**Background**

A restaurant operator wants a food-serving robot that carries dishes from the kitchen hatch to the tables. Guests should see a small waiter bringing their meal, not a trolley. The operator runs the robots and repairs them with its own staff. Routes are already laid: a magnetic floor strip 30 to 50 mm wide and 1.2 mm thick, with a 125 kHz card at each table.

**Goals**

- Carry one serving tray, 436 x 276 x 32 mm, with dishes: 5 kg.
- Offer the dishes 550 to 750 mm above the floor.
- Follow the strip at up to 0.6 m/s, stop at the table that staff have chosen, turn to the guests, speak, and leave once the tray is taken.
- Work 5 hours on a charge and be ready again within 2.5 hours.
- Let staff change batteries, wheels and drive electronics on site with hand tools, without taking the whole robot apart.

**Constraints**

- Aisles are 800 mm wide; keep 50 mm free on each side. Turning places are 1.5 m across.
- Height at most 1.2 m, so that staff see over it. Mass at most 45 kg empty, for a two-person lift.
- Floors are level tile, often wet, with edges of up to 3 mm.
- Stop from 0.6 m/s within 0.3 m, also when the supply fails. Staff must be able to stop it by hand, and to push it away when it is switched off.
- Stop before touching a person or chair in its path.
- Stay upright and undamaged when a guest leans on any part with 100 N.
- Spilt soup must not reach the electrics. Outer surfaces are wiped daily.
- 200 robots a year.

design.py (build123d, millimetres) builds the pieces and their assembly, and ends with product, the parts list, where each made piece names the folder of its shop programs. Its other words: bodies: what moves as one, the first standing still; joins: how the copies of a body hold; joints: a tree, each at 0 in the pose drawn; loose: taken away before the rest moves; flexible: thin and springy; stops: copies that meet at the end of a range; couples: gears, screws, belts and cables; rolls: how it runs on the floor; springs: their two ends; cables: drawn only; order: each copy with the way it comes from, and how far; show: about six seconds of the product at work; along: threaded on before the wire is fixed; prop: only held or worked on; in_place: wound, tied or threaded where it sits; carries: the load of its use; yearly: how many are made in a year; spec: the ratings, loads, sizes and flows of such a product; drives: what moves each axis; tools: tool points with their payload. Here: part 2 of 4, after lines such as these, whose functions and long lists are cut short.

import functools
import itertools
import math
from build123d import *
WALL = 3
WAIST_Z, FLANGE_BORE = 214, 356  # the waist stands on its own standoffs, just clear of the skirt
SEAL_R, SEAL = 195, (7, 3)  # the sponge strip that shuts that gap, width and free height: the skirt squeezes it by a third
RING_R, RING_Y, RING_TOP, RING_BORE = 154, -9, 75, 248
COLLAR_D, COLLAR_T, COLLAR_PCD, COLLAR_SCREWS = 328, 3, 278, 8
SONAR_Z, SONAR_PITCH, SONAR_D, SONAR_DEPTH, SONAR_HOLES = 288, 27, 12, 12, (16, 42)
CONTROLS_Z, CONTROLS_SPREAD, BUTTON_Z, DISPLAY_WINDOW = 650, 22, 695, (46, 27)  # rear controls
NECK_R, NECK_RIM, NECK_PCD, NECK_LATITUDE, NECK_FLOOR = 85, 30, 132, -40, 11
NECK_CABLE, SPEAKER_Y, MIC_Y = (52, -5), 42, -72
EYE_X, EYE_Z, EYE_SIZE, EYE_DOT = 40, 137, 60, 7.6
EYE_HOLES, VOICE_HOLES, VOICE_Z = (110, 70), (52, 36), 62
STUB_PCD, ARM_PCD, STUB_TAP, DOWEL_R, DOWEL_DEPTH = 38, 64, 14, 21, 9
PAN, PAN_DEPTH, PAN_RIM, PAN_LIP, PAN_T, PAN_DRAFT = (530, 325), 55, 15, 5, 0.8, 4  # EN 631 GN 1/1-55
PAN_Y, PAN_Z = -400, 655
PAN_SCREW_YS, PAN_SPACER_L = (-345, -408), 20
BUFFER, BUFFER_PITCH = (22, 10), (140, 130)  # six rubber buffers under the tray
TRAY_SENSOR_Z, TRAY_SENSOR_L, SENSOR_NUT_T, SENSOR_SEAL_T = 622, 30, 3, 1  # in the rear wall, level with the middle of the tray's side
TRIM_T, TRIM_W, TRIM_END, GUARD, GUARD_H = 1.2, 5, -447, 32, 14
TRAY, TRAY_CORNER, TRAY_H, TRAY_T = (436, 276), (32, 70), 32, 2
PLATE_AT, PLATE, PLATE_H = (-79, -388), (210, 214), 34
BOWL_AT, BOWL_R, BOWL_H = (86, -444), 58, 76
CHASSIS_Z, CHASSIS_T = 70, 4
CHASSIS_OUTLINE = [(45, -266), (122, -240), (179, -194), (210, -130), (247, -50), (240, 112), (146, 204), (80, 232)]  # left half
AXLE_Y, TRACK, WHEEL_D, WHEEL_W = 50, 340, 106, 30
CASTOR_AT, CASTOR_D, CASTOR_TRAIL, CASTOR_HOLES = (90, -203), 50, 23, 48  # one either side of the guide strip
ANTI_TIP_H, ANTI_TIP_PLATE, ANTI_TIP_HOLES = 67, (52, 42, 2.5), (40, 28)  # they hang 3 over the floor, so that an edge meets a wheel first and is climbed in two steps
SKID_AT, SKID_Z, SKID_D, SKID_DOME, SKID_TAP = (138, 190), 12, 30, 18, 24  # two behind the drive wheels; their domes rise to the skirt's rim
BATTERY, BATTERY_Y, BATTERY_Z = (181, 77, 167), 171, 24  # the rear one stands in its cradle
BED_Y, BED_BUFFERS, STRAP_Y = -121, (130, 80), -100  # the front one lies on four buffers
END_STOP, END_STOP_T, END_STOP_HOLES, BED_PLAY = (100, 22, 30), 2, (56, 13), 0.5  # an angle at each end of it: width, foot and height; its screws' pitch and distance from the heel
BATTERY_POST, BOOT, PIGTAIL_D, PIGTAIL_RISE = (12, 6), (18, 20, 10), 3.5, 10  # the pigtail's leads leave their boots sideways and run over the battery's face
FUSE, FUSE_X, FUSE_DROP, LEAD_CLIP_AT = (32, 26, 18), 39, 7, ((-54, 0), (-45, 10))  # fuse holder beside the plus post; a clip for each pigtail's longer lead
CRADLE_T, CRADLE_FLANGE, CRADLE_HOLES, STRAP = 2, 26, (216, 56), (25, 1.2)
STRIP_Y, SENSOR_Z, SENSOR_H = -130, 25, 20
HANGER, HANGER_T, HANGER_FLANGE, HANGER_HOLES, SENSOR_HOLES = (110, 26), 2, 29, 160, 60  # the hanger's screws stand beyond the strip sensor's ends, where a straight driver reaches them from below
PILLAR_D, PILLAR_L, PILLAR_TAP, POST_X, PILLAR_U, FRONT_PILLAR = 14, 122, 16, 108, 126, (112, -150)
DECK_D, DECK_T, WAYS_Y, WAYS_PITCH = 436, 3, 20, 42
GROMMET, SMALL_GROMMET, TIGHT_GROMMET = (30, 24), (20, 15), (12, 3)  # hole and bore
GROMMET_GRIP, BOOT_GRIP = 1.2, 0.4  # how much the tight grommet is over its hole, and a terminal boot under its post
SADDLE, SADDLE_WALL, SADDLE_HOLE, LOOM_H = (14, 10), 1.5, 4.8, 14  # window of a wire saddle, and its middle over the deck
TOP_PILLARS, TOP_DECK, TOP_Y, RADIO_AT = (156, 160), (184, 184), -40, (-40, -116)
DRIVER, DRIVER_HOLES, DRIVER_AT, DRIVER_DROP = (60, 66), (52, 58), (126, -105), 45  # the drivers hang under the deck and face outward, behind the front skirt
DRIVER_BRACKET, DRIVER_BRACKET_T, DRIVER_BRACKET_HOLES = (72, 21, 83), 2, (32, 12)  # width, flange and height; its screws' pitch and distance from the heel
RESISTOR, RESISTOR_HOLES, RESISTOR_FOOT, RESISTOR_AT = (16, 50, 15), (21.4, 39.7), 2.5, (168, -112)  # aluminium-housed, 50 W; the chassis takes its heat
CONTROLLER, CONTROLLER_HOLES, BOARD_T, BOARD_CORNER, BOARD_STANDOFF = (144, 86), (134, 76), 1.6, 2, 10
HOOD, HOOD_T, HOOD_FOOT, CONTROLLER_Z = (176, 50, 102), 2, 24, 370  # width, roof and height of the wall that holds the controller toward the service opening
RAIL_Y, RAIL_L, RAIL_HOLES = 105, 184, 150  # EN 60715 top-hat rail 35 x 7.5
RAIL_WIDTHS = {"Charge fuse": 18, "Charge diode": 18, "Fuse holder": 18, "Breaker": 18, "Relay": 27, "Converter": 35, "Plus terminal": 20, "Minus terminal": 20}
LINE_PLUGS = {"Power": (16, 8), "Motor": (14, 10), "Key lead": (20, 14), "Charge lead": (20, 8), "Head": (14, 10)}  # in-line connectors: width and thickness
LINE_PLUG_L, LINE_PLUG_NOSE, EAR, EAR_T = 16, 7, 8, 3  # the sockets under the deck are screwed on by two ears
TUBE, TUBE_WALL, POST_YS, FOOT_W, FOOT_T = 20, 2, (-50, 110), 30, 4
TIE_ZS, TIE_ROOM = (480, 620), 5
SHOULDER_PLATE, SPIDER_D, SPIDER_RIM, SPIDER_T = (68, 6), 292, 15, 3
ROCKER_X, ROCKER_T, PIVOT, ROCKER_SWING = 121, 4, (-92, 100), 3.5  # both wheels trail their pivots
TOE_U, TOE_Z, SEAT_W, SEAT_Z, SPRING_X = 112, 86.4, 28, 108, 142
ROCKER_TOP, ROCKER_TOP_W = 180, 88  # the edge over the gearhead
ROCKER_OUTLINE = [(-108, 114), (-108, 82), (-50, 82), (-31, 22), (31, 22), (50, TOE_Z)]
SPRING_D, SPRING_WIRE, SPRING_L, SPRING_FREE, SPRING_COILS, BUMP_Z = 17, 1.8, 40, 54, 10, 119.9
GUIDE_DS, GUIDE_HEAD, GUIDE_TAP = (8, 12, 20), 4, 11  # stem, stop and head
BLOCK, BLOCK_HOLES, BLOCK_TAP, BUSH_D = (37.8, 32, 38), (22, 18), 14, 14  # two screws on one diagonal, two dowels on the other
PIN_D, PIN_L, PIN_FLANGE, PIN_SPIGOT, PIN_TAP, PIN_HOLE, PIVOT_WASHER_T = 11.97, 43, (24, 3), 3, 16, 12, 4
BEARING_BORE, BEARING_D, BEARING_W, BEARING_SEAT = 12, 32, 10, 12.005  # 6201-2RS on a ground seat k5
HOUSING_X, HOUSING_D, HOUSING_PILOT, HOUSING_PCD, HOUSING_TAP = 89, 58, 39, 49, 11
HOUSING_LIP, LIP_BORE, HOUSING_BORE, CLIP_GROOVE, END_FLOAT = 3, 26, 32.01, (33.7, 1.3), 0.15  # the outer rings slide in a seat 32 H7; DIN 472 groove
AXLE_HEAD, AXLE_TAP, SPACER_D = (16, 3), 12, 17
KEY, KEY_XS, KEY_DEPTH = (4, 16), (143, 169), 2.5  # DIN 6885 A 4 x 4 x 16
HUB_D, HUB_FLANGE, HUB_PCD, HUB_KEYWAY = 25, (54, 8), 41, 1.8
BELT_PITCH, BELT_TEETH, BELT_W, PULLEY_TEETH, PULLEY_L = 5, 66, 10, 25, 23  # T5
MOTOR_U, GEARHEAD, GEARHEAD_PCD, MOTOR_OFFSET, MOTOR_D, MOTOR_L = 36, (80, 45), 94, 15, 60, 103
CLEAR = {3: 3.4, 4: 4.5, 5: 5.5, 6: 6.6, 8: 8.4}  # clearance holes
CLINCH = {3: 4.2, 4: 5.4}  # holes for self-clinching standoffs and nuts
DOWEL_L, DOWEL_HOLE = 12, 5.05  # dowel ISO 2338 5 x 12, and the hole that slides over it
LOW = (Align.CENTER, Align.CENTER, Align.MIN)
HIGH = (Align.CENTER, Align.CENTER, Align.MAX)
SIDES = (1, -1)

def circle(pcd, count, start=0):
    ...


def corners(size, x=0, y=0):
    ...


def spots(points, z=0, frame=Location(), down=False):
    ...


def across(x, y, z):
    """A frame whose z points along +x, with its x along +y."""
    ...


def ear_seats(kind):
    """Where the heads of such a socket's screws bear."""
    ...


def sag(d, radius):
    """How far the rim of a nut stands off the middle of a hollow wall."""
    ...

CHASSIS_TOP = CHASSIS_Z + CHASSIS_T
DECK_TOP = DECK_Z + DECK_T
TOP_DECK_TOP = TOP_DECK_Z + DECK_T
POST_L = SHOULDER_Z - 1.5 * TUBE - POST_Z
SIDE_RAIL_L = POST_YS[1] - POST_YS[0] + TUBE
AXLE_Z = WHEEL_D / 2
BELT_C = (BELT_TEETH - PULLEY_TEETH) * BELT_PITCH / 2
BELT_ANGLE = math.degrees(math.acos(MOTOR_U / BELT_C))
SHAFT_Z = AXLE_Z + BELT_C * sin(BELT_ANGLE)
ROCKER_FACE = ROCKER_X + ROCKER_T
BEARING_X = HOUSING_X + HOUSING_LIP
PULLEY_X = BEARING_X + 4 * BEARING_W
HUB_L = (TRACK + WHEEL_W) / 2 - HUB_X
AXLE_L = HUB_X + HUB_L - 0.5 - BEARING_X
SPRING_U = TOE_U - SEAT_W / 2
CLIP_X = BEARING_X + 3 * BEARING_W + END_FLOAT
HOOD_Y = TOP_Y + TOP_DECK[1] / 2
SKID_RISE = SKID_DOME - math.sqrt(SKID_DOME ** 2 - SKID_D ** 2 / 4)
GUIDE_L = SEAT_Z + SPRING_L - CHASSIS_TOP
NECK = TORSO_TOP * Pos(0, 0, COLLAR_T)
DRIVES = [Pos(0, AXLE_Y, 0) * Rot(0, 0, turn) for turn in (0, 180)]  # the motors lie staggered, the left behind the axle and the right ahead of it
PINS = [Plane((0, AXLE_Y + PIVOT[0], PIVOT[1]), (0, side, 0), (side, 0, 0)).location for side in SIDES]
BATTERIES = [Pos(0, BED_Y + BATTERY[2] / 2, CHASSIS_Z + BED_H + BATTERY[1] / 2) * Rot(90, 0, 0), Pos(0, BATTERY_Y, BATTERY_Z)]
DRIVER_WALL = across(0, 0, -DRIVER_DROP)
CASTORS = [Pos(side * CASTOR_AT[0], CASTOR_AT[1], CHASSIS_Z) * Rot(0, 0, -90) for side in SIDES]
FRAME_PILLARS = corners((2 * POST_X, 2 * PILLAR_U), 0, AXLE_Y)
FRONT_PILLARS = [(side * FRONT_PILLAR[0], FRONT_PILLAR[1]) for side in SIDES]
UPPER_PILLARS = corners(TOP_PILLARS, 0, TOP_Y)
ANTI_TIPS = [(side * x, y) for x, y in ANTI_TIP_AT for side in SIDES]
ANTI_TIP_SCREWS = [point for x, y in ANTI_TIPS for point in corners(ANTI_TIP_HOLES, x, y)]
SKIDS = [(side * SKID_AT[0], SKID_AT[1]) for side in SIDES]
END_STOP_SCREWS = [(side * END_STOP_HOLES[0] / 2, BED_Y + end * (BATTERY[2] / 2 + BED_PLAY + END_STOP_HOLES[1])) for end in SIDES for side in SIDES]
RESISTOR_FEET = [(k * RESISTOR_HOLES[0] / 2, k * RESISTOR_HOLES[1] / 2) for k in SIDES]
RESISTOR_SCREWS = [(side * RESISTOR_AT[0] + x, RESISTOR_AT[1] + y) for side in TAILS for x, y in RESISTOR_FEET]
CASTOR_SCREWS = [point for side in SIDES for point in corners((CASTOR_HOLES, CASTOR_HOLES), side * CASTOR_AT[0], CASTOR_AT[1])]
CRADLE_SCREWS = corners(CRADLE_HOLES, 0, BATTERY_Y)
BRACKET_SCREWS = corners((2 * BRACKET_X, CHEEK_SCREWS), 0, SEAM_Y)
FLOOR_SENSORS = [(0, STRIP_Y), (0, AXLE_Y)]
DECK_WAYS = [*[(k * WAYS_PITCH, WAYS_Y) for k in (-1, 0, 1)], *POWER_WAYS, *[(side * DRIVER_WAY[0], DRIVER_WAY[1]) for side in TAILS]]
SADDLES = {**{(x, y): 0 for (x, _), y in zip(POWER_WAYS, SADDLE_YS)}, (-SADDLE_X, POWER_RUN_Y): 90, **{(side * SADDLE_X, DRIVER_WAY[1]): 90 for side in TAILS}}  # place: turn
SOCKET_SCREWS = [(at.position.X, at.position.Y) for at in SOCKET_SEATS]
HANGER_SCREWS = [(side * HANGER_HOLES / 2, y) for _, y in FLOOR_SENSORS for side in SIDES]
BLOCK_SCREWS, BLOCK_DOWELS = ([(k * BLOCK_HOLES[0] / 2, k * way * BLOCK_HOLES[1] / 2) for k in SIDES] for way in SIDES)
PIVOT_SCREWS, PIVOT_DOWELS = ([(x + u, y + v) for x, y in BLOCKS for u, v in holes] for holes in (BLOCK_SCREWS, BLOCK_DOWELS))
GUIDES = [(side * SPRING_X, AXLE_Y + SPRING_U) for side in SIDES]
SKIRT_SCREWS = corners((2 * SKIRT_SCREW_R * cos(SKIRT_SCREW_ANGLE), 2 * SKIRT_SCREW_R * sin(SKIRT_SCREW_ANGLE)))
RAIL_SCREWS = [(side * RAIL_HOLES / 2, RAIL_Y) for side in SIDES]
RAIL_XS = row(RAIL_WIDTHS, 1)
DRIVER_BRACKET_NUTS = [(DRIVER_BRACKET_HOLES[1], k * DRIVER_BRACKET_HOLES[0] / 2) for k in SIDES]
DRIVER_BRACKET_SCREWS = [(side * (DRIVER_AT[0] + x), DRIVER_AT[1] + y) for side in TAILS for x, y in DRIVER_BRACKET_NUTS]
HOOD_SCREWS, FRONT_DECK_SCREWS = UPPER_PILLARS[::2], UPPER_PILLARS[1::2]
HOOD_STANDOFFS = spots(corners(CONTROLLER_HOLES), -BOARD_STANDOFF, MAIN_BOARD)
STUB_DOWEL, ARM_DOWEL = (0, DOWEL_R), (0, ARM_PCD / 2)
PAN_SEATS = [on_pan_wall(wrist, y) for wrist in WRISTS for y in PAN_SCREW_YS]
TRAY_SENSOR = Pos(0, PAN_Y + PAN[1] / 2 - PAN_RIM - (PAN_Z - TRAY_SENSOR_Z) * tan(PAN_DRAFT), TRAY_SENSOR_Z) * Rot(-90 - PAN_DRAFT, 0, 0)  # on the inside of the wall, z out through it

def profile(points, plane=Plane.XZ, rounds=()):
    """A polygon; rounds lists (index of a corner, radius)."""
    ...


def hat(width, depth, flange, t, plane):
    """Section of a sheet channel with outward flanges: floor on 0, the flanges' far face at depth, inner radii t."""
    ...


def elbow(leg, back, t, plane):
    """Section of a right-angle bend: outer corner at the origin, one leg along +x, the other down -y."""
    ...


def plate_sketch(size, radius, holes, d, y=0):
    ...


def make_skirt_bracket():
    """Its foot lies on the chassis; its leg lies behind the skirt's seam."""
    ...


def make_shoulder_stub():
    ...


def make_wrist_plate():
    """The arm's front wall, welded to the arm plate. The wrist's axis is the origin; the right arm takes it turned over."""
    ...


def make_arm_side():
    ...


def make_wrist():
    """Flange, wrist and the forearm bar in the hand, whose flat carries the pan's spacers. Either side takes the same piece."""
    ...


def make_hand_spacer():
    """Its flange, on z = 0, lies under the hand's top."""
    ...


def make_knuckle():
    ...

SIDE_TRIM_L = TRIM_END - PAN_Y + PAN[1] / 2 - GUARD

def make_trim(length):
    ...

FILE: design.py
def make_corner_guard():
    """The pan's corner lies at the origin, its edges along +x and +y, its rim's top on z = 0."""
    reach = GUARD + 2
    with BuildPart() as guard:
        extrude(profile([(-2, -2), (GUARD, -2), (GUARD, 5), (5, 5), (5, GUARD), (-2, GUARD)], Plane.XY.offset(1.5), [(0, 6), (3, 6)]), GUARD_H, dir=(0, 0, -1))
        with BuildSketch():
            RectangleRounded(2 * reach, 2 * reach, 4, align=Align.MIN)
        extrude(amount=-PAN_LIP - 0.1, mode=Mode.SUBTRACT)
    return guard.part


# ======== Chassis and frame
def chassis_sketch():
    with BuildSketch() as plate:
        Polygon(*CHASSIS_OUTLINE, *[(-x, y) for x, y in reversed(CHASSIS_OUTLINE)], align=None)
        fillet(plate.vertices(), 40)
        with Locations((0, BATTERY_Y - BATTERY[1] / 2 - 3)):  # the rear battery slides out backward
            RectangleRounded(BATTERY[0] + 4, 2 * BATTERY[1], 2, align=(Align.CENTER, Align.MIN), mode=Mode.SUBTRACT)
        with Locations(*[(side * (BATTERY[0] / 2 + 2), STRAP_Y) for side in SIDES]):  # slots for the front battery's strap
            RectangleRounded(4, STRAP[0] + 4, 1, mode=Mode.SUBTRACT)
        with Locations(*DRIVES):  # rocker, bearing housing, and room to slide the wheel off its axle
            with Locations((ROCKER_X - 4, 0)):
                RectangleRounded(104, WHEEL_D + 12, 6, align=(Align.MIN, Align.CENTER), mode=Mode.SUBTRACT)
            with Locations((HOUSING_X - 3, 0)):
                RectangleRounded(50, HOUSING_D + 12, 6, align=(Align.MIN, Align.CENTER), mode=Mode.SUBTRACT)
        for d, points in ((CLEAR[6], FRAME_PILLARS + FRONT_PILLARS + PIVOT_SCREWS), (CLEAR[8], SKIDS), (CLEAR[5], GUIDES), (SMALL_GROMMET[0], FLOOR_SENSORS[1:])):
            with Locations(*points):
                Circle(d / 2, mode=Mode.SUBTRACT)
    return plate.sketch


CHASSIS_TAPS = {3: RESISTOR_SCREWS, 4: CRADLE_SCREWS + HANGER_SCREWS + BRACKET_SCREWS + END_STOP_SCREWS, 5: ANTI_TIP_SCREWS, 6: CASTOR_SCREWS}


def make_chassis():
    with BuildPart() as chassis:
        extrude(chassis_sketch(), CHASSIS_T)
        for d, points in (*CHASSIS_TAPS.items(), (DOWEL_HOLE, PIVOT_DOWELS)):
            with Locations(*points):
                Hole(d / 2)
    return chassis.part


def make_battery_cradle():
    """Open to the rear; it ties the two horns of the chassis together."""
    with BuildPart() as cradle:
        extrude(hat(BATTERY[0] + 4, CHASSIS_Z - BATTERY_Z + CRADLE_T, CRADLE_FLANGE, CRADLE_T, Plane.XZ), BATTERY[1] / 2, both=True)
        with Locations(*corners(CRADLE_HOLES)):
            Hole(CLEAR[4] / 2)
        with Locations(*[(x, y - BATTERY_Y) for x, y in FRAME_PILLARS[::2]]):  # room for the pillars' screws
            Hole(6)
    return cradle.part


def make_end_stop():
    """One keeps the front battery off the motors; the other holds it in a sudden stop, and comes off to let it out."""
    width, foot, height = END_STOP
    with BuildPart() as stop:
        extrude(elbow(foot, height, END_STOP_T, Plane((0, 0, 0), (0, 1, 0), (-1, 0, 0))), width / 2, both=True)
        with Locations((0, END_STOP_HOLES[1], END_STOP_T)), GridLocations(END_STOP_HOLES[0], 0, 2, 1):
            Hole(CLEAR[4] / 2, END_STOP_T)
    return stop.part


def make_sensor_hanger():
    with BuildPart() as hanger:
        extrude(hat(HANGER[0], CHASSIS_Z - SENSOR_Z - SENSOR_H, HANGER_FLANGE, HANGER_T, Plane.XZ), HANGER[1] / 2, both=True)
        with GridLocations(HANGER_HOLES, 0, 2, 1), Locations((0, 0)):
            Hole(CLEAR[4] / 2)
        with GridLocations(SENSOR_HOLES, 0, 2, 1):
            Hole(CLEAR[4] / 2)
        Hole(6)
    return hanger.part


def make_skid():
    """It catches a tip backward, and clears a door strip even when the springs give."""
    r, length = SKID_D / 2, CHASSIS_Z - SKID_Z
    with BuildPart() as skid:
        with BuildSketch(Plane.XZ):
            with BuildLine():
                Polyline((r, SKID_RISE), (r, length), (0, length), (0, 0))
                RadiusArc((r, SKID_RISE), (0, 0), SKID_DOME)
            make_face()
        revolve(axis=Axis.Z)
        with Locations((0, 0, length)):
            Hole(4, SKID_TAP)
    return skid.part


def make_pillar():
    with BuildPart() as pillar:
        Cylinder(PILLAR_D / 2, PILLAR_L, align=LOW)
        chamfer(pillar.edges().filter_by(GeomType.CIRCLE), 0.5)
        with Locations(Location(), Pos(0, 0, PILLAR_L) * Rot(180, 0, 0)):
            Cylinder(3, PILLAR_TAP, align=LOW, mode=Mode.SUBTRACT)
    return pillar.part


def make_middle_deck():
    with BuildPart() as deck:
        with BuildSketch():
            Circle(DECK_D / 2)
            for d, points in ((CLEAR[6], FRAME_PILLARS + FRONT_PILLARS + UPPER_PILLARS), (CLINCH[4], SKIRT_SCREWS + RAIL_SCREWS), (CLEAR[4], DRIVER_BRACKET_SCREWS),
                              (3, SOCKET_SCREWS), (SADDLE_HOLE, SADDLES), (GROMMET[0], DECK_WAYS)):
                with Locations(*points):
                    Circle(d / 2, mode=Mode.SUBTRACT)
        extrude(amount=DECK_T)
    return deck.part


def make_driver_bracket():
    """Its flange lies under the middle deck; its wall holds a motor driver with all screws and plugs outward."""
    (width, flange, height), t = DRIVER_BRACKET, DRIVER_BRACKET_T
    with BuildPart() as bracket:
        extrude(elbow(flange, height, t, Plane.XZ), width / 2, both=True)
        with Locations(*DRIVER_BRACKET_NUTS):
            Hole(CLINCH[4] / 2, t)
        with Locations(*spots(corners(DRIVER_HOLES), t, DRIVER_WALL)):
            Hole(CLINCH[3] / 2, t)
    return bracket.part


def make_top_deck():
    with BuildPart() as deck:
        extrude(plate_sketch(TOP_DECK, 10, UPPER_PILLARS, CLEAR[6], TOP_Y), DECK_T)
    return deck.part


def make_drip_hood():
    """Its foot lies under the top deck's rear screws, its wall carries the controller, and its roof reaches over the plugs."""
    (width, roof, height), t = HOOD, HOOD_T
    section = [(-HOOD_FOOT, 0), (t, 0), (t, height - t), (roof, height - t), (roof, height), (0, height), (0, t), (-HOOD_FOOT, t)]
    with BuildPart() as hood:
        extrude(profile(section, Plane((0, HOOD_Y, TOP_DECK_TOP), (0, 1, 0), (1, 0, 0)), [(1, 2 * t), (2, t), (5, 2 * t), (6, t)]), width / 2, both=True)
        for d, seats in ((CLEAR[6], spots(HOOD_SCREWS, TOP_DECK_TOP)), (CLINCH[3], HOOD_STANDOFFS)):
            with Locations(*seats):
                Cylinder(d / 2, t, align=LOW, mode=Mode.SUBTRACT)
    return hood.part


def make_board(size, holes):
    with BuildPart() as board:
        extrude(plate_sketch(size, BOARD_CORNER, corners(holes), 3.2), BOARD_T)
    return board.part


def make_controller():
    return make_board(CONTROLLER, CONTROLLER_HOLES)


def make_motor_driver():
    return make_board(DRIVER, DRIVER_HOLES)


def make_tube(length, mitre=0):
    with BuildPart() as tube:
        with BuildSketch():
            RectangleRounded(TUBE, TUBE, 2 * TUBE_WALL)
            RectangleRounded(TUBE - 2 * TUBE_WALL, TUBE - 2 * TUBE_WALL, TUBE_WALL, mode=Mode.SUBTRACT)
        extrude(amount=length + TUBE)
        split(bisect_by=Plane(Pos(0, 0, length) * Rot(mitre, 0, 0)), keep=Keep.BOTTOM)
    return tube.part


def make_frame_foot():
    with BuildPart() as foot:
        with BuildSketch():
            add(plate_sketch((FOOT_W, 2 * PILLAR_U + 22), 10, [(0, AXLE_Y + k * PILLAR_U) for k in SIDES], CLEAR[6], AXLE_Y))
            with Locations(*[(0, y) for y in POST_YS]):  # vents for the posts
                Circle(3, mode=Mode.SUBTRACT)
        extrude(amount=FOOT_T)
    return foot.part


def make_shoulder_plate():
    with BuildPart() as plate:
        Cylinder(SHOULDER_PLATE[0] / 2, SHOULDER_PLATE[1], align=HIGH)
        for d, points in ((6, circle(STUB_PCD, 4, 45)), (5, [STUB_DOWEL]), (8, [(0, 0)])):
            with Locations(*points):
                Hole(d / 2)
    return plate.part


def make_neck_spider():
    with BuildPart() as spider:
        with BuildSketch():
            Circle(SPIDER_D / 2)
            with BuildSketch(mode=Mode.SUBTRACT) as windows:
                Circle(SPIDER_D / 2 - SPIDER_RIM)
                Circle(32, mode=Mode.SUBTRACT)
                for turn in (45, -45):
                    Rectangle(SPIDER_D, 24, rotation=turn, mode=Mode.SUBTRACT)
                fillet(windows.vertices(), 5)
            with Locations((0, -RING_Y)):  # vent for the neck tube
                Circle(3, mode=Mode.SUBTRACT)
        extrude(amount=SPIDER_T)
        with Locations(*circle(COLLAR_PCD, COLLAR_SCREWS)):
            Hole(1.5)
    return spider.part


# ======== Drive rocker
def make_rocker(side=1):
    """One plate carries bearing housing and gearmotor; its toe, bent outward, is the spring's seat."""
    heel, bend, motor = TOE_U - SEAT_W, SEAT_Z - 2 * ROCKER_T, side * MOTOR_U
    rounded = [*[(motor + k * ROCKER_TOP_W / 2, ROCKER_TOP) for k in SIDES], *ROCKER_OUTLINE]
    outline = [*rounded, (TOE_U, TOE_Z), (TOE_U, bend), (heel, bend), (heel, bend - ROCKER_T), (heel - ROCKER_T, bend - ROCKER_T)]
    with BuildPart() as rocker:
        extrude(profile(outline, Plane.YZ.offset(ROCKER_X), [(k, 8) for k in range(len(rounded))]), ROCKER_T, dir=(1, 0, 0))
        extrude(elbow(SPRING_X + SEAT_W / 2 - ROCKER_X, 2 * ROCKER_T + 2, ROCKER_T, Plane((ROCKER_X, SPRING_U, SEAT_Z), (1, 0, 0), (0, -1, 0))), SEAT_W / 2, both=True)
        with BuildSketch(Plane.YZ.offset(ROCKER_X)):
            with Locations((0, AXLE_Z)):
                Circle(HOUSING_PILOT / 2 + 0.1)
                with Locations(*circle(HOUSING_PCD, 4, 45)):
                    Circle(CLEAR[4] / 2)
            with Locations((motor, SHAFT_Z)):  # the motor slides in its slots to tighten the belt
                SlotCenterToCenter(4, 35, rotation=90)
                with Locations(*[(u, z - MOTOR_OFFSET) for u, z in circle(GEARHEAD_PCD, 4, 45)]):
                    SlotCenterToCenter(4, CLEAR[5], rotation=90)
            with Locations(PIVOT):
                Circle(PIN_HOLE / 2)
        extrude(amount=ROCKER_T, mode=Mode.SUBTRACT)
        with BuildSketch(Plane.XY.offset(SEAT_Z)):
            with Locations((SPRING_X, SPRING_U)):
                SlotCenterToCenter(3, 9, rotation=90)
        extrude(amount=-ROCKER_T, mode=Mode.SUBTRACT)
        if side < 0:
            mirror(about=Plane.YZ, mode=Mode.REPLACE)
    return rocker.part


def make_pivot_block():
    with BuildPart() as block:
        Box(*BLOCK, align=LOW)
        with Locations(across(0, 0, PIVOT[1] - CHASSIS_TOP)):
            Cylinder(BUSH_D / 2, BLOCK[0], mode=Mode.SUBTRACT)
        for d, depth, points in ((6, BLOCK_TAP, BLOCK_SCREWS), (5, DOWEL_L - CHASSIS_T, BLOCK_DOWELS)):
            with Locations(*points):
                Cylinder(d / 2, depth, align=LOW, mode=Mode.SUBTRACT)
    return block.part


def make_pivot_pin():
    """Its flange, on z = 0, is screwed to the rocker and carries the wheel's overturning moment; the spigot centres it."""
    r, (flange, thickness) = PIN_D / 2, PIN_FLANGE
    with BuildPart() as pin:
        revolve(profile([(0, -PIN_SPIGOT), (r - 0.5, -PIN_SPIGOT), (r, 0.5 - PIN_SPIGOT), (r, 0), (flange / 2, 0), (flange / 2, thickness), (r, thickness), (r, PIN_L - 0.5), (r - 0.5, PIN_L), (0, PIN_L)]), Axis.Z)
        with Locations((0, 0, -PIN_SPIGOT)):
            Cylinder(4, PIN_TAP, align=LOW, mode=Mode.SUBTRACT)
        with Locations((0, 0, PIN_L)):
            Hole(2.5, AXLE_TAP)
    return pin.part


def make_spring_guide():
    """Its head is the spring's upper seat; the step under it stops the rocker."""
    stop, top, (stem, step, head) = BUMP_Z - CHASSIS_TOP, GUIDE_L + GUIDE_HEAD, (d / 2 for d in GUIDE_DS)
    with BuildPart() as guide:
        revolve(profile([(0, 0), (stem - 0.3, 0), (stem, 0.3), (stem, stop), (step, stop), (step, GUIDE_L), (head, GUIDE_L), (head, top), (0, top)]), Axis.Z)
        Cylinder(2.5, GUIDE_TAP, align=LOW, mode=Mode.SUBTRACT)
    return guide.part


def make_spring():
    return make_ring(SPRING_D - 2 * SPRING_WIRE, SPRING_D, SPRING_L)


def make_bearing_housing():
    """z = 0 is the inner end. Two 6201 bearings lie between the lip and a DIN 472 circlip."""
    face, end, clip, bore = ROCKER_X - HOUSING_X, ROCKER_FACE - HOUSING_X, CLIP_X - HOUSING_X, HOUSING_BORE / 2
    r, pilot, lip, groove = HOUSING_D / 2, HOUSING_PILOT / 2, LIP_BORE / 2, CLIP_GROOVE[0] / 2
    with BuildPart() as housing:
        revolve(profile([(lip, 0), (r, 0), (r, face), (pilot, face), (pilot, end - 0.5), (pilot - 0.5, end), (bore + 0.5, end), (bore, end - 0.5),
                         (bore, clip + CLIP_GROOVE[1]), (groove, clip + CLIP_GROOVE[1]), (groove, clip), (bore, clip), (bore, HOUSING_LIP), (lip, HOUSING_LIP)]), Axis.Z)
        with Locations(*spots(circle(HOUSING_PCD, 4, 45), face)):
            Cylinder(2, HOUSING_TAP, align=HIGH, mode=Mode.SUBTRACT)
    return housing.part


def make_axle():
    """z = 0 is the shoulder that the inner bearing stands on; pulley and hub slide on the outer end."""
    r, seat, head, back = BEARING_BORE / 2, 3 * BEARING_W, AXLE_HEAD[0] / 2, -AXLE_HEAD[1]
    with BuildPart() as axle:
        revolve(profile([(0, back), (head, back), (head, 0), (BEARING_SEAT / 2, 0), (BEARING_SEAT / 2, seat), (r - 0.01, seat + 1), (r - 0.01, AXLE_L - 0.5), (r - 0.5, AXLE_L), (0, AXLE_L)]), Axis.Z)
        with Locations((0, 0, AXLE_L)):
            Hole(2.5, AXLE_TAP)
        with BuildSketch(Plane.YZ.offset(r - KEY_DEPTH)):
            with Locations(*[(0, x - BEARING_X) for x in KEY_XS]):
                SlotOverall(KEY[1], KEY[0], rotation=90)
        extrude(amount=r, mode=Mode.SUBTRACT)
    return axle.part


def make_axle_spacer():
    return make_ring(BEARING_BORE + 0.1, SPACER_D, BEARING_W)


def keyed_bore(d, width, depth):
    with BuildSketch() as bore:
        Circle(d / 2)
        Rectangle(d / 2 + depth, width, align=(Align.MIN, Align.CENTER))
    return bore.sketch


def make_wheel_hub():
    r, flange = HUB_D / 2 - 0.02, HUB_FLANGE[0] / 2
    with BuildPart() as hub:
        revolve(profile([(0, 0), (flange, 0), (flange, HUB_FLANGE[1]), (r, HUB_FLANGE[1]), (r, HUB_L - 1), (r - 1, HUB_L), (0, HUB_L)]), Axis.Z)
        extrude(keyed_bore(BEARING_BORE, KEY[0], HUB_KEYWAY), HUB_L, mode=Mode.SUBTRACT)
        with Locations(*circle(HUB_PCD, 4, 45)):
            Hole(2.5)
    return hub.part


# ======== Bought parts
def make_ring(bore, outside, length):
    with BuildPart() as ring:
        Cylinder(outside / 2, length, align=LOW)
        Hole(bore / 2)
    return ring.part


SCREW_HEADS = {"ISO4762": {4: (7, 4), 5: (8.5, 5), 6: (10, 6), 8: (13, 8)}, "ISO7380": {3: (5.7, 1.65), 4: (7.6, 2.2), 5: (9.5, 2.75), 6: (10.5, 3.3)},
               "ISO10642": {3: (6.72, 1.86), 4: (8.96, 2.48)}, "TAPPING": {2.2: (4.2, 1.8), 2.9: (5.5, 2.4), 3.5: (6.6, 2.9)}}


@functools.cache
def make_screw(name):
    """The screw of that standard name, such as ISO7380 M4x10."""
    kind, size = name.split()
    d, length = (float(word) for word in size.lstrip("M").split("x"))
    head, height = SCREW_HEADS[kind][d]
    r, rim = d / 2, head / 2
    tip = [(0, -length), (0.3, -length), (r, 0.8 * d - length)] if kind == "TAPPING" else [(0, -length), (0.38 * d, -length), (r, 0.12 * d - length)]
    with BuildPart() as screw:
        if kind == "ISO10642":
            revolve(profile([*tip, (r, -height), (rim, 0), (0, 0)]), Axis.Z)
        else:
            revolve(profile([*tip, (r, 0), (rim, 0), (rim, height), (0, height)], rounds=[(5, height * (0.1 if kind == "ISO4762" else 0.8))]), Axis.Z)
        with BuildSketch(Plane.XY.offset(0 if kind == "ISO10642" else height)):
            if kind == "TAPPING":
                Rectangle(0.8 * d, 0.2 * d)
                Rectangle(0.2 * d, 0.8 * d)
            else:
                RegularPolygon(0.31 * d, 6, major_radius=False)
        extrude(amount=-0.55 * height, mode=Mode.SUBTRACT)
    return screw.part


def make_motor_bolt():
    """ISO 4017 M5 x 16: a spanner reaches its head behind the wheel."""
    with BuildPart() as bolt:
        with BuildSketch():
            RegularPolygon(4, 6, major_radius=False)
        extrude(amount=3.5)
        Cylinder(2.5, 16, align=HIGH)
        chamfer(bolt.edges().sort_by(Axis.Z)[0], 0.6)
    return bolt.part


def make_nut(d, flats, height):
    with BuildPart() as nut:
        with BuildSketch():
            RegularPolygon(flats / 2, 6, major_radius=False)
        extrude(amount=height)
        Hole(d / 2)
    return nut.part


def make_insert(d, length):
    with BuildPart() as insert:
        Cylinder((d + 1) / 2, length, align=HIGH)
        Hole(d / 2)
    return insert.part


def make_clinch_nut():
    with BuildPart() as nut:
        Cylinder(3.95, 2, align=LOW)
        Cylinder(CLINCH[4] / 2, 0.9, align=HIGH)
        Hole(2)
    return nut.part


def make_grommet(hole, bore, panel):
    """A push-in grommet: a wide flange above the panel, a tapered lip below."""
    r = hole / 2
    with BuildPart() as grommet:
        revolve(profile([(bore / 2, -2), (r, -2), (r + 0.8, 0), (r, 0), (r, panel), (r + 3, panel), (r + 3, panel + 2), (bore / 2, panel + 2)]), Axis.Z)
    return grommet.part


def keyed_nose(width, thickness):
    with BuildSketch() as nose:
        Rectangle(width - 2, thickness - 2)
        chamfer(nose.vertices().group_by(Axis.X)[0], 2)
    return nose.sketch


def make_line_socket(kind, ears=False):
    """The half of an in-line connector that stays with the loom; its mouth lies on z = 0."""
    width, thickness = LINE_PLUGS[kind]
    with BuildPart() as socket:
        Box(width, thickness, LINE_PLUG_L, align=HIGH)
        extrude(keyed_nose(width, thickness), LINE_PLUG_NOSE, dir=(0, 0, -1), mode=Mode.SUBTRACT)
        if ears:
            with Locations((0, (thickness + EAR_T) / 2, -LINE_PLUG_L / 2)):
                Box(width + 2 * EAR, EAR_T, EAR)
            with Locations(*ear_seats(kind)):
                Hole(CLEAR[3] / 2, EAR_T)
    return socket.part


def make_line_plug(kind):
    width, thickness = LINE_PLUGS[kind]
    with BuildPart() as plug:
        Box(width, thickness, LINE_PLUG_L - LINE_PLUG_NOSE, align=LOW)
        extrude(keyed_nose(width, thickness), LINE_PLUG_NOSE, dir=(0, 0, -1))
    return plug.part


def make_socket_cap():
    with BuildPart() as cap:
        Cylinder(12, 3, align=LOW)
        Cylinder(7.5, 6, align=HIGH)
    return cap.part


def make_cable_tie():
    """Round a post and the cables on its inner side."""
    with BuildPart() as tie:
        with BuildSketch():
            with Locations((-TIE_ROOM / 2, 0)):
                RectangleRounded(TUBE + TIE_ROOM + 2, TUBE + 2, 2 * TUBE_WALL + 1)
                RectangleRounded(TUBE + TIE_ROOM, TUBE, 2 * TUBE_WALL, mode=Mode.SUBTRACT)
            with Locations((TUBE / 2 + 3, 0)):
                Rectangle(5, 6)
        extrude(amount=1.8, both=True)
    return tie.part


def make_wire_saddle():
    """Its split barb snaps into the deck, whose top lies on z = 0; the cables run along y."""
    r = SADDLE_HOLE / 2 - 0.1
    with BuildPart() as saddle:
        revolve(profile([(0, -DECK_T - 4), (r - 0.8, -DECK_T - 4), (r + 0.5, -DECK_T), (r, -DECK_T), (r, 0), (5, 0), (5, 1), (r, 2), (r, LOOM_H - SADDLE[1] / 2), (0, LOOM_H - SADDLE[1] / 2)]), Axis.Z)
        Box(r, 4 * r, 4 * DECK_T, align=HIGH, mode=Mode.SUBTRACT)
        with BuildSketch(Plane.XZ):
            with Locations((0, LOOM_H)):
                RectangleRounded(*[size + 2 * SADDLE_WALL for size in SADDLE], 1 + SADDLE_WALL)
                RectangleRounded(*SADDLE, 1, mode=Mode.SUBTRACT)
        extrude(amount=2.5, both=True)
    return saddle.part


def make_lead_clip():
    """It sticks on a battery and holds a lead that runs along x."""
    with BuildPart() as clip:
        Box(12, 12, 1.5, align=LOW)
        Box(5, PIGTAIL_D + 4, PIGTAIL_RISE + PIGTAIL_D, align=LOW)
        with Locations(across(0, 0, PIGTAIL_RISE)):
            Hole(PIGTAIL_D / 2 + 0.1)
    return clip.part

def make_waist_seal():
    """Its flat back, on z = 0, sticks under the waist; its round face leads the skirt's flange in."""
    width, height = SEAL
    with BuildPart() as seal:
        with BuildSketch(Plane.XZ):
            with BuildLine():
                face = ThreePointArc((SEAL_R - width / 2, 0), (SEAL_R, -height), (SEAL_R + width / 2, 0))
                Line(face @ 1, face @ 0)
            make_face()
        revolve(axis=Axis.Z)
    return seal.part


def make_dowel():
    with BuildPart() as dowel:
        Cylinder(2.5, DOWEL_L, align=LOW)
        chamfer(dowel.edges().filter_by(GeomType.CIRCLE), 0.5)
    return dowel.part


def make_set_screw():
    with BuildPart() as screw:
        Cylinder(2, 8, align=HIGH)
        with BuildSketch():
            RegularPolygon(1, 6, major_radius=False)
        extrude(amount=-3, mode=Mode.SUBTRACT)
    return screw.part


def make_skirt_standoff():
    with BuildPart() as standoff:
        add(make_nut(4, 7, WAIST_Z - DECK_TOP))
        Cylinder(2.5, 2, align=LOW)
        Cylinder(2, 8, align=HIGH)
    return standoff.part


def make_key():
    with BuildPart() as key:
        with BuildSketch(Plane.YZ.offset(BEARING_BORE / 2 - KEY_DEPTH)):
            SlotOverall(KEY[1], KEY[0], rotation=90)
        extrude(amount=KEY[0])
    return key.part


def make_circlip():
    with BuildPart() as clip:
        with BuildSketch():
            Circle(CLIP_GROOVE[0] / 2)
            with Locations((0, -0.6)):
                Circle(14.2, mode=Mode.SUBTRACT)
            with Locations((5.5, -13.2), (-5.5, -13.2)):
                Circle(2.5)
                Circle(1.2, mode=Mode.SUBTRACT)
            Rectangle(6.6, 20, align=(Align.CENTER, Align.MAX), mode=Mode.SUBTRACT)
        extrude(amount=1.2)
    return clip.part


def make_pivot_bush():
    with BuildPart() as bush:
        Cylinder(10, 1, align=LOW)
        Cylinder(BUSH_D / 2, 11, align=HIGH)
        Hole(6.03)
    return bush.part


def make_gearmotor():
    """80 mm spur gearhead, motor and encoder cap; the face lies on z = 0."""
    with BuildPart() as motor:
        with BuildSketch():
            RectangleRounded(GEARHEAD[0], GEARHEAD[0], 6)
        extrude(amount=-GEARHEAD[1])
        with Locations((0, 0, -GEARHEAD[1])):
            Cylinder(MOTOR_D / 2, MOTOR_L - 18, align=HIGH)
            Cylinder(22, MOTOR_L, align=HIGH)
        with Locations((0, MOTOR_OFFSET, 0)):
            Cylinder(17, 3, align=LOW)
            Cylinder(5.05, 24, mode=Mode.SUBTRACT)
        with Locations(*circle(GEARHEAD_PCD, 4, 45)):
            Hole(2.5, 12)
    return motor.part


def make_gearmotor_shaft():
    with BuildPart() as shaft:
        with Locations((0, 0, -11.9)):
            Cylinder(5, 43.9, align=LOW)
        with BuildSketch(Plane.YZ):
            with Locations((0, 21)):
                SlotOverall(18, 3, rotation=90)
        extrude(amount=6.2)
    return shaft.part


def make_pulley(bore, key, depth, set_screw=False):
    tips = PULLEY_TEETH * BELT_PITCH / (2 * math.pi) - 0.5
    with BuildPart() as pulley:
        with BuildSketch(Plane.XY.offset(1.5)):
            Circle(tips)
            with PolarLocations(tips, PULLEY_TEETH):
                Polygon((-1.95, -0.9), (0.3, -1.7), (0.3, 1.7), (-1.95, 0.9), align=None, mode=Mode.SUBTRACT)
        extrude(amount=BELT_W + 2)
        with Locations((0, 0, 0), (0, 0, BELT_W + 3.5)):
            Cylinder(22, 1.5, align=LOW)
        Cylinder(14, PULLEY_L, align=LOW)
        extrude(keyed_bore(bore, key, depth), PULLEY_L, mode=Mode.SUBTRACT)
        if set_screw:
            with Locations(Pos(0, 0, PULLEY_L - 4.5) * Rot(-90, 0, 0)):
                Cylinder(2, 14, align=LOW, mode=Mode.SUBTRACT)
    return pulley.part


def belt_point(s, h):
    """The point s along the pitch line, clockwise from the top of the wheel's pulley, and h outside it."""
    r = PULLEY_TEETH * BELT_PITCH / (2 * math.pi)
    lap, s = divmod(s, BELT_C + math.pi * r)
    turn = max(s - BELT_C, 0) / r
    x, y = min(s, BELT_C) + (r + h) * math.sin(turn), (r + h) * math.cos(turn)
    return (BELT_C - x, -y) if lap % 2 else (x, y)


def make_belt():
    tooth = [(-1.3, -0.5), (-0.9, -1.7), (0.9, -1.7), (1.3, -0.5)]
    with BuildPart() as belt:
        with BuildSketch():
            with Locations((BELT_C / 2, 0)):
                SlotCenterToCenter(BELT_C, PULLEY_TEETH * BELT_PITCH / math.pi + 1)
            Polygon(*[belt_point((k + 0.5) * BELT_PITCH + s, h) for k in range(BELT_TEETH) for s, h in tooth][::-1], align=None, mode=Mode.SUBTRACT)
        extrude(amount=BELT_W / 2, both=True)
    return belt.part


def make_wheel():
    web, rim = HUB_FLANGE[1], AXLE_Z - 9
    with BuildPart() as wheel:
        revolve(profile([(HUB_D / 2, web), (rim - 5, web), (rim - 4, 0), (rim, 0), (rim, WHEEL_W), (rim - 4, WHEEL_W), (rim - 5, web + 8), (HUB_D / 2, web + 8)]), Axis.Z)
        with Locations(*circle(HUB_PCD, 4, 45)):
            Hole(CLEAR[5] / 2)
    return wheel.part


def make_tyre():
    with BuildPart() as tyre:
        revolve(profile([(AXLE_Z - 9, 0), (AXLE_Z, 0), (AXLE_Z, WHEEL_W), (AXLE_Z - 9, WHEEL_W)], rounds=[(1, 5), (2, 5)]), Axis.Z)
    return tyre.part


CASTOR_AXLE = Pos(-CASTOR_TRAIL, 0, CASTOR_D / 2 - CHASSIS_Z) * Rot(90, 0, 0)


def make_castor_plate():
    with BuildPart() as plate:
        extrude(plate_sketch((60, 60), 5, corners((CASTOR_HOLES, CASTOR_HOLES)), 6.2), -2)
        revolve(profile([(0, -14), (3.6, -14), (5.8, -12.2), (4, -12.2), (4, -5.9), (18.4, -5.9), (14.4, -2), (0, -2)]), Axis.Z)  # upper race and king pin
    return plate.part


def make_castor_fork():
    with BuildPart() as fork:
        with BuildSketch(Plane.YZ):
            with Locations((0, -10 - CHASSIS_Z)):
                RectangleRounded(29, 2 * CHASSIS_Z, 5)
                RectangleRounded(25, 2 * CHASSIS_Z - 4, 3, mode=Mode.SUBTRACT)
        extrude(amount=CASTOR_D, both=True)
        extrude(profile([(20, -10), (-20, -10), (-CASTOR_TRAIL - 11, -53), (-CASTOR_TRAIL + 5, -53), (20, -18)], rounds=[(2, 6), (3, 6)]), CASTOR_D, both=True, mode=Mode.INTERSECT)
        with Locations((0, 0, -10)):
            Cone(20, 18.4, 4, align=LOW)
            Cylinder(4.1, 10, mode=Mode.SUBTRACT)
        with Locations(CASTOR_AXLE):
            Cylinder(3, 36)
    return fork.part


def make_castor_wheel():
    r = CASTOR_D / 2
    with BuildPart() as wheel:
        half = [(3.1, 12.3), (7.4, 12.3), (7.4, 4), (16.5, 4), (17, 10), (r, 10)]
        revolve(profile(half + [(x, -z) for x, z in reversed(half)], rounds=[(5, 3), (6, 3)]), Axis.Z)
    return wheel.part


ANTI_TIP_AXLE = across(0, 0, CASTOR_D / 2 - ANTI_TIP_H)


def make_anti_tip_fork():
    """The plate, legs and axle of a fixed castor; the plate's top lies on z = 0."""
    *plate, t = ANTI_TIP_PLATE
    tip = ANTI_TIP_AXLE.position.Z - 8
    with BuildPart() as fork:
        extrude(plate_sketch(plate, 4, corners(ANTI_TIP_HOLES), CLEAR[5]), -t)
        for side in SIDES:
            extrude(profile([(-17, -t), (-7, tip), (7, tip), (17, -t)], Plane.YZ.offset(side * 13.5), [(1, 5), (2, 5)]), 1, both=True)
        with Locations(ANTI_TIP_AXLE):
            Cylinder(3, 34)
    return fork.part


BATTERY_POSTS = [(side * (BATTERY[0] / 2 - 12), BATTERY[1] / 2 - 11) for side in SIDES]  # plus, minus
WELL_Z = BATTERY[2] - 18


def make_battery():
    with BuildPart() as battery:
        with BuildSketch():
            RectangleRounded(*BATTERY[:2], 3)
        extrude(amount=BATTERY[2])
        chamfer(battery.edges().group_by(Axis.Z)[0], 1.5)
        with Locations(*spots(BATTERY_POSTS, WELL_Z)):  # terminals, sunk in two corners
            Box(24, 22, BATTERY[2] - WELL_Z, align=LOW, mode=Mode.SUBTRACT)
            Cylinder(BATTERY_POST[0] / 2, BATTERY_POST[1], align=LOW)
    return battery.part


def make_terminal_boot():
    """It is pushed over a post and its lug, and grips the lead that leaves toward +y."""
    d, height = BATTERY_POST
    with BuildPart() as boot:
        with BuildSketch():
            RectangleRounded(*BOOT[:2], 6)
        extrude(amount=BOOT[2])
        fillet(boot.edges().group_by(Axis.Z)[-1], 2)
        Cylinder((d - BOOT_GRIP) / 2, height, align=LOW, mode=Mode.SUBTRACT)
        with Locations(Pos(0, 0, height / 2) * Rot(-90, 0, 0)):
            Cylinder(PIGTAIL_D / 2, BOOT[1], align=LOW, mode=Mode.SUBTRACT)
    return boot.part


def make_pigtail_fuse():
    """A sealed holder; the lead runs through it along x."""
    length, width, height = FUSE
    with BuildPart() as holder:
        with BuildSketch():
            with Locations((0, FUSE_DROP)):
                RectangleRounded(length, width - 2 * FUSE_DROP, 2)
            RectangleRounded(length - 8, width, 3)
        extrude(amount=height)
        chamfer(holder.edges().group_by(Axis.Z)[-1], 1)
    return holder.part


def make_brake_resistor():
    """A ribbed aluminium housing with two feet; both leads leave its -y end."""
    width, length, height = RESISTOR
    with BuildPart() as resistor:
        Box(*RESISTOR, align=LOW)
        with Locations((0, 0, height)), GridLocations(width / 4, 0, 3, 1):
            Box(width / 8, length, 3, mode=Mode.SUBTRACT)
        with BuildSketch():
            with Locations(*RESISTOR_FEET):
                RectangleRounded(8, length - RESISTOR_HOLES[1], 1)
                Circle(CLEAR[3] / 2, mode=Mode.SUBTRACT)
        extrude(amount=RESISTOR_FOOT)
    return resistor.part


def make_battery_strap(width, height):
    """A loop round a battery and what it stands on, whose underside lies on z = 0."""
    with BuildPart() as strap:
        with BuildSketch(Plane.XZ):
            with Locations((0, height / 2)):
                RectangleRounded(width + 2 * STRAP[1], height + 2 * STRAP[1], STRAP[1])
                Rectangle(width, height, mode=Mode.SUBTRACT)
        extrude(amount=STRAP[0] / 2, both=True)
    return strap.part


def make_floor_sensor(length, width):
    with BuildPart() as sensor:
        with BuildSketch():
            RectangleRounded(length, width, 4)
        extrude(amount=-SENSOR_H)
        with GridLocations(SENSOR_HOLES, 0, 2, 1):
            Hole(2, 8)
        Cylinder(5, 6, align=LOW)  # plug
    return sensor.part


def make_rail():
    with BuildPart() as rail:
        extrude(hat(25, 7.5, 4, 1, Plane.YZ), RAIL_L / 2, both=True)
        with GridLocations(RAIL_HOLES, 0, 2, 1):
            Hole(CLEAR[4] / 2)
    return rail.part


def make_rail_unit(name, height, nose=0):
    """A housing that clips on the 35 mm rail, with a wire entry in each end."""
    width = RAIL_WIDTHS[name]
    with BuildPart() as unit:
        with Locations((0, 0, 4)):
            Box(width, 80, height, align=LOW)
            if nose:
                Box(width, 45, height + nose, align=LOW)
                Box(width - 6, 10, height + nose + 6, align=LOW)
        extrude(profile([(-20, 0), (20, 0), (16.8, 6.5), (17.5, 6.5), (17.5, 7.5), (-17.5, 7.5), (-17.5, 6.5), (-16.8, 6.5)], Plane.YZ), width, both=True, mode=Mode.SUBTRACT)
        with Locations(*[(0, k * 40, 26) for k in SIDES]):
            Box(width - 8, 12, 9, mode=Mode.SUBTRACT)
        with Locations(*[(0, k * 31, 4 + height) for k in SIDES]):
            Cylinder(3, 8, mode=Mode.SUBTRACT)
    return unit.part


def make_radio():
    with BuildPart() as radio:
        with BuildSketch():
            RectangleRounded(50, 22, 2)
        extrude(amount=14)
        with Locations((-18, 0, 0)):
            Cylinder(4, 70, align=LOW)
    return radio.part


def make_sonar():
    with BuildPart() as sonar:
        extrude(Plane.XY.offset(-SONAR_DEPTH) * plate_sketch((22, 48), 1, corners(SONAR_HOLES), 2.4), BOARD_T, dir=(0, 0, -1))
        with GridLocations(0, SONAR_PITCH, 1, 2):
            Cylinder(SONAR_D / 2, SONAR_DEPTH, align=HIGH)
            Hole(SONAR_D / 2 - 1, 1.5)
        with Locations((0, 0, -SONAR_DEPTH - BOARD_T)):
            Box(12, 6, 6, align=HIGH)
    return sonar.part


def make_panel_unit(d, depth, collar, height, bore=0):
    """A threaded barrel for a round panel hole, its collar on z = 0."""
    with BuildPart() as unit:
        Cylinder(collar / 2, height, align=LOW)
        chamfer(unit.edges().group_by(Axis.Z)[-1], 0.6)
        Cylinder(d / 2, depth, align=HIGH)
        if bore:
            with Locations((0, 0, height)):
                Cylinder(bore / 2, 12, align=HIGH, mode=Mode.SUBTRACT)
    return unit.part


def make_contact_block(poles):
    """Contacts side by side, each between an upper and a lower terminal."""
    with BuildPart() as block:
        with Locations((0, 0, -13)):
            Box(29, 29, 6, align=HIGH)
            Box(10 * poles, 38, 34, align=HIGH)
        with Locations((0, 0, -47)), GridLocations(10, 28, poles, 2):
            Cylinder(3, 4, mode=Mode.SUBTRACT)
    return block.part


def make_stop_head():
    with BuildPart() as head:
        revolve(profile([(0, 8), (9, 8), (9, 20), (20, 20), (20, 39), (0, 39)], rounds=[(3, 1.5), (4, 9)]), Axis.Z)
    return head.part


def make_switch_key():
    with BuildPart() as key:
        with Locations((0, 0, -1)):
            Cylinder(7.9, 13, align=LOW)
        with BuildSketch(Plane.YZ):
            with Locations((0, 24)):
                Circle(10)
                Circle(2.5, mode=Mode.SUBTRACT)
            with Locations((0, 14)):
                Rectangle(8, 6)
        extrude(amount=1, both=True)
    return key.part


def make_button_cap():
    with BuildPart() as cap:
        with Locations((0, 0, 2.5)):
            Cylinder(6.9, 10.5, align=HIGH)
    return cap.part


def make_display():
    with BuildPart() as display:
        with BuildSketch():
            RectangleRounded(DISPLAY_WINDOW[0] + 4, DISPLAY_WINDOW[1] + 4, 2)
        extrude(amount=2.5)
        with BuildSketch():
            RectangleRounded(DISPLAY_WINDOW[0] - 0.6, DISPLAY_WINDOW[1] - 0.8, 2)
        extrude(amount=-20)
        for k in SIDES:  # spring catches behind the wall
            extrude(profile([(k * 12, -WALL - 0.1), (k * 14.2, -WALL - 0.1), (k * 12, -WALL - 9)], Plane.YZ), 3, both=True)
    return display.part


def make_tray_sensor():
    """Its whole face, on z = 0, looks out of the nut inside the pan."""
    with BuildPart() as sensor:
        Cylinder(4, TRAY_SENSOR_L, align=LOW)
    return sensor.part


def make_eye_panel():
    with BuildPart() as panel:
        extrude(plate_sketch((2 * EYE_X + EYE_SIZE + 8, EYE_HOLES[1] + 10), 3, corners(EYE_HOLES), 3.2), BOARD_T)
        with GridLocations(2 * EYE_X, 0, 2, 1):
            Box(EYE_SIZE, EYE_SIZE, 9, align=LOW)
        Box(14, 6, 5, align=HIGH)
    return panel.part


def make_eye_lamps():
    """The lit dots: a smile on the face of each matrix."""
    with BuildPart() as lamps:
        with BuildSketch(Plane.XY.offset(9)):
            with GridLocations(2 * EYE_X, 0, 2, 1), Locations(*[(k * EYE_DOT, -EYE_DOT * (1.5 if abs(k) > 1 else 2.5)) for k in range(-3, 4)]):
                Circle(2.5)
        extrude(amount=0.6)
    return lamps.part


def make_voice_module():
    with BuildPart() as module:
        extrude(plate_sketch((VOICE_HOLES[0] + 8, VOICE_HOLES[1] + 8), 2, corners(VOICE_HOLES), 3.2), BOARD_T)
        Box(16, 16, 3.5, align=LOW)
        with GridLocations(0, 34, 1, 2):
            Box(28, 6, 8, align=LOW)
    return module.part


def make_speaker():
    with BuildPart() as speaker:
        revolve(profile([(0, 5), (9, 6), (25, 1), (25, 0), (28.5, 0), (28.5, 3), (22.5, 9), (14.5, 9), (14.5, 17), (0, 17)]), Axis.Z)
    return speaker.part


def make_microphone():
    with BuildPart() as microphone:
        Cylinder(4.85, 6.7, align=LOW)
    return microphone.part


def make_pan_spacer():
    with BuildPart() as spacer:
        with BuildSketch():
            RegularPolygon(5, 6, major_radius=False)
        extrude(amount=PAN_SPACER_L)
        Cylinder(3, PAN_SPACER_L + 10, align=LOW)
        Cylinder(3, 12, align=LOW, mode=Mode.SUBTRACT)
    return spacer.part


def make_buffer():
    with BuildPart() as buffer:
        Cone(BUFFER[0] / 2, BUFFER[0] / 2 - 1.5, BUFFER[1], align=LOW)
    return buffer.part


def dish(size, radius, depth, draft, edge):
    """A drafted hollow's shape, hanging from z = 0."""
    with BuildPart() as body:
        with BuildSketch():
            RectangleRounded(*size, radius)
        extrude(amount=-depth, taper=draft)
        fillet(body.edges().group_by(Axis.Z)[0], edge)
    return body.part


def make_pan():
    """Its rim's top lies on z = 0."""
    mouth = [length - 2 * PAN_RIM for length in PAN]
    with BuildPart() as pan:
        with BuildSketch():
            RectangleRounded(*PAN, 4)
        extrude(amount=-PAN_LIP)
        with BuildSketch(Plane.XY.offset(-PAN_T)):
            RectangleRounded(PAN[0] - 2 * PAN_T, PAN[1] - 2 * PAN_T, 4 - PAN_T)
        extrude(amount=-PAN_LIP, mode=Mode.SUBTRACT)
        add(dish([length + 2 * PAN_T for length in mouth], 32 + PAN_T, PAN_DEPTH, PAN_DRAFT, 14 + PAN_T))
        add(dish(mouth, 32, PAN_DEPTH - PAN_T, PAN_DRAFT, 14), mode=Mode.SUBTRACT)
        for d, seats in ((CLEAR[6], PAN_SEATS), (8.2, [TRAY_SENSOR])):
            with Locations(*[Pos(0, -PAN_Y, -PAN_Z) * at for at in seats]):
                Cylinder(d / 2, 4, mode=Mode.SUBTRACT)
    return pan.part


def tray_section(inset, z):
    x, y, (cut_x, cut_y) = TRAY[0] / 2 - 1.5 * inset, TRAY[1] / 2 - inset, TRAY_CORNER
    quarter = [(x, y - cut_y), (x - cut_x, y)]
    half = quarter + [(-u, v) for u, v in reversed(quarter)]
    return profile(half + [(-u, -v) for u, v in half], Plane.XY.offset(z), [(k, 12) for k in range(8)])


def make_tray():
    with BuildPart() as tray:
        loft([tray_section(18, 0), tray_section(5, TRAY_H - TRAY_T)])
        extrude(tray_section(0, TRAY_H - TRAY_T), TRAY_T, dir=(0, 0, 1))
        loft([tray_section(18 + TRAY_T / 2, TRAY_T), tray_section(4 + TRAY_T, TRAY_H)], mode=Mode.SUBTRACT)
    return tray.part


PLATE_WELLS = [(-52, 53, (90, 92), 22), (-32, -52, (130, 92), 22), (52, 52, (100, 100), 48), (68, -50, (58, 88), 22)]  # x, y, size, corner


def make_plate():
    with BuildPart() as plate:
        with BuildSketch(Plane.XY.offset(PLATE_H)):
            RectangleRounded(*PLATE, 26)
            with Locations((112, 62)):
                Circle(46)
        extrude(amount=-3)
        for wall, mode in ((2, Mode.ADD), (0, Mode.SUBTRACT)):
            for x, y, size, radius in PLATE_WELLS:
                add(Pos(x, y, PLATE_H) * dish([length + 2 * wall for length in size], radius + wall, PLATE_H - 2 + wall, 16, 6 + wall), mode=mode)
    return plate.part


def make_bowl():
    r = BOWL_R
    with BuildPart() as bowl:
        revolve(profile([(0, 3), (28, 3), (28, 0), (32, 0), (32, 5), (r - 5, 14), (r, BOWL_H), (r - 3, BOWL_H), (r - 8, 17), (28, 8), (0, 8)], rounds=[(5, 30), (8, 27)]), Axis.Z)
    return bowl.part


def make_bowl_lid():
    r = BOWL_R
    with BuildPart() as lid:
        revolve(profile([(0, 14), (30, 11), (r - 8, 1), (r - 8, -4), (r - 4.5, -4), (r - 4.5, 0), (r + 3, 0), (r + 3, 3), (r - 6, 4), (31, 14), (8, 17), (12, 29), (0, 30)], rounds=[(1, 40), (9, 40), (11, 3)]), Axis.Z)
    return lid.part


# ======== Assembly
def on_drives(frame, *xs):
    """Places along an axis of the left drive, then of the right one."""
    return [drive * frame * Pos(0, 0, x) for drive in DRIVES for x in xs]


def each(frames, points, z=0, down=False):
    return [at for frame in frames for at in spots(points, z, frame, down)]


def behind(frame, nut, wall=WALL):
    """The place of a panel nut on the hollow side of the body's wall."""
    return frame * Pos(0, 0, -wall - sag(nut, 200)) * Rot(180, 0, 0)


def on_pins(*xs):
    return [pin * Pos(0, 0, x) for pin in PINS for x in xs]


def on_rail(name):
    return Pos(RAIL_XS[name], RAIL_Y, DECK_TOP)


BEARINGS = (BEARING_X, BEARING_X + 2 * BEARING_W)
HOUSING = across(0, 0, AXLE_Z)
BELT = Pos(PULLEY_X + BELT_W / 2 + 2.5, 0, AXLE_Z) * Rot(BELT_ANGLE, 0, 0) * across(0, 0, 0)
FLIP = Rot(180, 0, 0)
PAN_FRONT = PAN_Y - PAN[1] / 2
SPEAKER, MICROPHONE = (NECK * Pos(0, y, NECK_FLOOR) for y in (SPEAKER_Y, MIC_Y))
SENSOR_FACE = TRAY_SENSOR * Pos(0, 0, -SENSOR_NUT_T - SENSOR_SEAL_T)
BATTERY_FACES = [at * Plane((0, BATTERY[1] / 2, WELL_Z + BATTERY_POST[1] / 2), (1, 0, 0), (0, 1, 0)).location for at in BATTERIES]  # level with the posts: z out of the face, y toward the battery's foot
PIGTAIL_FUSES = [face * Pos(FUSE_X, FUSE_DROP, 0) * Rot(0, 0, 180) for face in BATTERY_FACES]
LEAD_CLIPS = [face * Pos(x, y, 0) for face, (x, y) in zip(BATTERY_FACES, LEAD_CLIP_AT)]
KEY_PLUG = Pos(72, 150, 380)
CHARGE_PLUG, HEAD_PLUG = Pos(-46, 172, 304) * Rot(0, 90, 0) * Rot(0, 0, 90), NECK * Pos(*NECK_CABLE, -50)

if __name__ == "__main__":
    skid, pillar, hanger, driver, foot, post, side_rail = make_skid(), make_pillar(), make_sensor_hanger(), make_motor_driver(), make_frame_foot(), make_tube(POST_L), make_tube(SIDE_RAIL_L)
    block, guide, spring, housing, axle, spacer, hub = make_pivot_block(), make_spring_guide(), make_spring(), make_bearing_housing(), make_axle(), make_axle_spacer(), make_wheel_hub()
    shoulder_plate, stub, wrist, arm_side, side_trim, guard = make_shoulder_plate(), make_shoulder_stub(), make_wrist(), make_arm_side(), make_trim(SIDE_TRIM_L), make_corner_guard()
    inner_ring, outer_ring, circlip, key, belt, wheel, tyre = make_ring(BEARING_BORE, 18.4, BEARING_W), make_ring(19, BEARING_D, BEARING_W), make_circlip(), make_key(), make_belt(), make_wheel(), make_tyre()
    gearmotor, motor_shaft, motor_pulley, wheel_pulley, set_screw = make_gearmotor(), make_gearmotor_shaft(), make_pulley(10, 3, 1.4, True), make_pulley(BEARING_BORE, KEY[0], HUB_KEYWAY), make_set_screw()
    bush, pivot_pin, motor_bolt, battery, end_stop, skirt_bracket = make_pivot_bush(), make_pivot_pin(), make_motor_bolt(), make_battery(), make_end_stop(), make_skirt_bracket()
    castor_plate, castor_fork, castor_wheel, anti_tip_fork = make_castor_plate(), make_castor_fork(), make_castor_wheel(), make_anti_tip_fork()
    power_socket, power_plug, sensor_nut = make_line_socket("Power", True), make_line_plug("Power"), make_nut(8, 13, SENSOR_NUT_T)
    motor_socket, motor_plug, driver_bracket, resistor = make_line_socket("Motor", True), make_line_plug("Motor"), make_driver_bracket(), make_brake_resistor()
    boot, pigtail_fuse, lead_clip, saddle = make_terminal_boot(), make_pigtail_fuse(), make_lead_clip(), make_wire_saddle()
    washer_4, washer_5, washer_8, end_washer, dowel, clinch_nut = make_ring(4.3, 9, 0.8), make_ring(5.3, 10, 1), make_ring(8.4, 21, PIVOT_WASHER_T), make_ring(5.3, 15, 2), make_dowel(), make_clinch_nut()
    board_standoff, head_standoff, skirt_standoff = make_ring(3, CLINCH[3], BOARD_STANDOFF), make_ring(3, CLINCH[3], 8), make_skirt_standoff()
    grommet, terminal = make_grommet(*GROMMET, DECK_T), make_rail_unit("Plus terminal", 40)
    wrist_plate, pan_spacer, buffer, cable_tie = make_wrist_plate(), make_pan_spacer(), make_buffer(), make_cable_tie()
    panel_insert, head_insert, neck_insert = make_insert(3, 3), make_insert(3, 6), make_insert(4, 6)
    knuckle, hand_spacer = make_knuckle(), make_hand_spacer()
    assembly = Compound(children=[
        Pos(0, 0, CHASSIS_Z) * make_chassis(),  # Chassis-1
        Pos(0, AXLE_Y, CHASSIS_Z) * make_grommet(*SMALL_GROMMET, CHASSIS_T),  # Chassis grommet-1
        *[at * castor_plate for at in CASTORS],  # Castor plate
        *[at * castor_fork for at in CASTORS],  # Castor fork
        *[at * CASTOR_AXLE * castor_wheel for at in CASTORS],  # Castor wheel
        *[at * make_screw("ISO7380 M6x10") for at in spots(CASTOR_SCREWS, CHASSIS_Z - 2, down=True)],  # Castor screw
        *[at * anti_tip_fork for at in spots(ANTI_TIPS, CHASSIS_Z)],  # Anti-tip fork
        *[at * ANTI_TIP_AXLE * castor_wheel for at in spots(ANTI_TIPS, CHASSIS_Z)],  # Anti-tip wheel
        *[at * make_screw("ISO7380 M5x6") for at in spots(ANTI_TIP_SCREWS, CHASSIS_Z - ANTI_TIP_PLATE[2], down=True)],  # Anti-tip screw
        *[at * skid for at in spots(SKIDS, SKID_Z)],  # Skid
        *[at * make_screw("ISO4762 M8x25") for at in spots(SKIDS, CHASSIS_TOP)],  # Skid screw
        *[at * hanger for at in spots(FLOOR_SENSORS, SENSOR_Z + SENSOR_H)],  # Sensor hanger
        Pos(0, STRIP_Y, SENSOR_Z + SENSOR_H) * make_floor_sensor(150, 26),  # Strip sensor-1
        Pos(0, AXLE_Y, SENSOR_Z + SENSOR_H) * make_floor_sensor(80, 60),  # Card reader-1
